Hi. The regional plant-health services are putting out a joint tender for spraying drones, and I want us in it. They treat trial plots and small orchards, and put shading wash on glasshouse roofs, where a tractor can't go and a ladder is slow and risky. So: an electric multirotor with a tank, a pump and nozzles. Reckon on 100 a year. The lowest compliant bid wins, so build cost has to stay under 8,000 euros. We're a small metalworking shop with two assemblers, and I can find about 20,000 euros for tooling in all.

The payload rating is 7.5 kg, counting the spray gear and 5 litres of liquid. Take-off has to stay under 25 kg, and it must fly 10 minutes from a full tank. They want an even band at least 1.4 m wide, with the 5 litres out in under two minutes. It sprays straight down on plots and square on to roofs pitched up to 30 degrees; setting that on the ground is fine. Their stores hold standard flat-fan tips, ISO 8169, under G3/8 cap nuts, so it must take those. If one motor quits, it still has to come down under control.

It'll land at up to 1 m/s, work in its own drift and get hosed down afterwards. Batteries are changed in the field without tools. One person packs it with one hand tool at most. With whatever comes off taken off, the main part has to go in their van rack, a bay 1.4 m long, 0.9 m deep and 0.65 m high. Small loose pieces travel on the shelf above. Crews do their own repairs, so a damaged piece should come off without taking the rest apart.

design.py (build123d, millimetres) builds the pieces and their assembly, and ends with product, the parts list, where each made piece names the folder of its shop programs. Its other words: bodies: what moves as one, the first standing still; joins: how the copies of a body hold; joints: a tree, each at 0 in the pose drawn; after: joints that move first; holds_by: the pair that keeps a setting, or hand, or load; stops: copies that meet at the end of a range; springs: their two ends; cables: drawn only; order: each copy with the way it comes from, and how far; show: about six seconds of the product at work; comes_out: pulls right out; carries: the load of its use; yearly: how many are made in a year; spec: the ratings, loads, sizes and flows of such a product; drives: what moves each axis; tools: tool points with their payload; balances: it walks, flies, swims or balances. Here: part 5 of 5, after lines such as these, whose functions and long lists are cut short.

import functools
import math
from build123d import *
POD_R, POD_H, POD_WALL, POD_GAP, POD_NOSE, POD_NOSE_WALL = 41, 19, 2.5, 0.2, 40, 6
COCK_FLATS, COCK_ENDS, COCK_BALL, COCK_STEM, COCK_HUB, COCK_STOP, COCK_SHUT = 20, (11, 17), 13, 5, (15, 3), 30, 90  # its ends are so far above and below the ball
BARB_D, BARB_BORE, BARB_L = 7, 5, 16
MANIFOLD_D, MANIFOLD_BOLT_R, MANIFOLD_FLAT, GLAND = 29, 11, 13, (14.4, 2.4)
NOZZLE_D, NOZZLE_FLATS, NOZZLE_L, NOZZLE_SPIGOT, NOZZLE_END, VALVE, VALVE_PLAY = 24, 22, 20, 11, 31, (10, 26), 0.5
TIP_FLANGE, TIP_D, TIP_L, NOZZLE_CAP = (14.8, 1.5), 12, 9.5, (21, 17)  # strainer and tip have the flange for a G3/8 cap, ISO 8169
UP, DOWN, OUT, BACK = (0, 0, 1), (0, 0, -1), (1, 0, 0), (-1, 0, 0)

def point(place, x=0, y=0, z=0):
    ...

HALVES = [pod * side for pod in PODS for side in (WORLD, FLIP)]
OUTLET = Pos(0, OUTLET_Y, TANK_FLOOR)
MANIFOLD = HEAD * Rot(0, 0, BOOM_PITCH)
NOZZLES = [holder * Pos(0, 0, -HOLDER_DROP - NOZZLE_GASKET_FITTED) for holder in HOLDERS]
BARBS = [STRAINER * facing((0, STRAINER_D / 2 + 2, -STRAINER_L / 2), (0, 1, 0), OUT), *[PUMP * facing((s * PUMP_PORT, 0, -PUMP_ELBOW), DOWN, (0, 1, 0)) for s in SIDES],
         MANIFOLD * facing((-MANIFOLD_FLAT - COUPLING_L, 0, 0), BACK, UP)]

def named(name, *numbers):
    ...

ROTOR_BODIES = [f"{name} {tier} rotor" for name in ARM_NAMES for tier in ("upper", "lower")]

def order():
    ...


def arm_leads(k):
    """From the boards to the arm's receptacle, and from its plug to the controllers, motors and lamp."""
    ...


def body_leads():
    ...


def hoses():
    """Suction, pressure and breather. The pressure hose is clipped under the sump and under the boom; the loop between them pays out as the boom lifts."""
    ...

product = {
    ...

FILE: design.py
    # Rail 44.4 V, 55 A in hover and 8 x 25 = 200 A at the motors' peak: two 6S 16 Ah packs, 6 AWG, 250 A anti-spark plugs, in series through a flat 25 mm2 braid
    #   between the inlets, then lugs on the distribution board's terminals and its shunts. Each pack has its own 250 A fuse inside, and each branch has its own on the board.
    #   Each arm: a 60 A fuse, an XT60 plug, a 10 AWG pair to its blind-mate plug, then two 12 AWG pairs to two 40 A controllers, each fused at 35 A, so that a failed one
    #   drops out alone; three phase leads to each motor (25 A peak, 0.064 N m/A, sensorless, no brake). Supply with throttle, and the phases, each end in a keyed plug
    #   at the controller, and the coil in the arm's tube pays out 70 mm as a pod is opened.
    # Rail 24 V, 2.5 A running and 5 A at the pump's peak: a 4 A fuse, the converter board's pump stage, which the autopilot starts softly, and a 5 A fuse;
    #   a pair to the payload socket, then the two-core lead to the pump. It is dead while the pump is off.
    # Rail 5 V, 3 A, twice, each from its own 1.6 A fuse: from the distribution board to the autopilot's first power input, and from the converter board to its second.
    #   The autopilot feeds the satellite receiver, the radio and its camera. The lamps hang on the converter's 5 V alone, behind a 0.75 A resettable fuse, through the arms' signal cables.
    # Signals: pack current and voltage in the autopilot's first power lead; one five-core cable to each arm (two throttles, their return, lamp plus and minus); coaxial leads from the radio to both antennas.
    # Stop: the safety button, or the radio's motor-cut, drops all eight throttles and the pump stage; pulling either battery plug opens the 44.4 V rail.
    # Liquid: sump well, cock, strainer, suction hose, pump, pressure hose, quick coupling, centre tee, both half bars, four tip strainers with their valves, and tips.
    #   The pump's fixed 3 L/min take 2.7 bar at the tips, 0.7 at the valves and 0.5 in the line: 3.9 bar, under its switch's 4.8. The dose is set by the speed of flight.
    #   The tank breathes through the thin hose.
    "cables": [*body_leads(), *[cable for k in range(4) for cable in arm_leads(k)], *hoses()],
    "order": order(),
    "show": [
        {"move": {"boom pitch": 25}, "seconds": 1},
        {"move": {body: 360 for body in ROTOR_BODIES}, "seconds": 1.2},
        {"move": {**{body: 1800 for body in ROTOR_BODIES}, "pump shaft": 1080, "boom pitch": 10}, "seconds": 2, "steady": True},
        {"move": {**{body: 3240 for body in ROTOR_BODIES}, "pump shaft": 2160, "boom pitch": 0}, "seconds": 2, "steady": True},
    ],
    "carries": [{"on": ["Tank-1"], "newtons": 50}],
    "spec": {
        "grams": 15000,  # 8.5 kg of airframe, 4 kg of batteries and an estimated 2.5 kg of empty spray kit
        "size": [None, None, 580],
        "volts": 44.4,
        "watts": 2450,
        "loads": [*[{"on": pod, "newtons": 49, "way": list(UP), "at": point(half, z=POD_H)} for pod, half in zip(named("Pod half", 1, 2), HALVES)],  # full thrust of an arm's rotors
                  {"in": "Outer bar-1", "bar": 4.8}],
        "flows": [{"of": "water", "bar": 4.8, "in": point(MANIFOLD, -MANIFOLD_FLAT - BARB_L), "out": point(nozzle, z=-NOZZLE_END - 2 * TIP_FLANGE[1]), "bore": 3} for nozzle in NOZZLES]
        + [{"of": "water", "bar": 0.02, "in": point(OUTLET), "out": point(BARBS[0], z=BARB_L - 1), "open": {"tank cock": 0}, "shut": {"tank cock": COCK_SHUT}, "bore": 4}],
    },
}
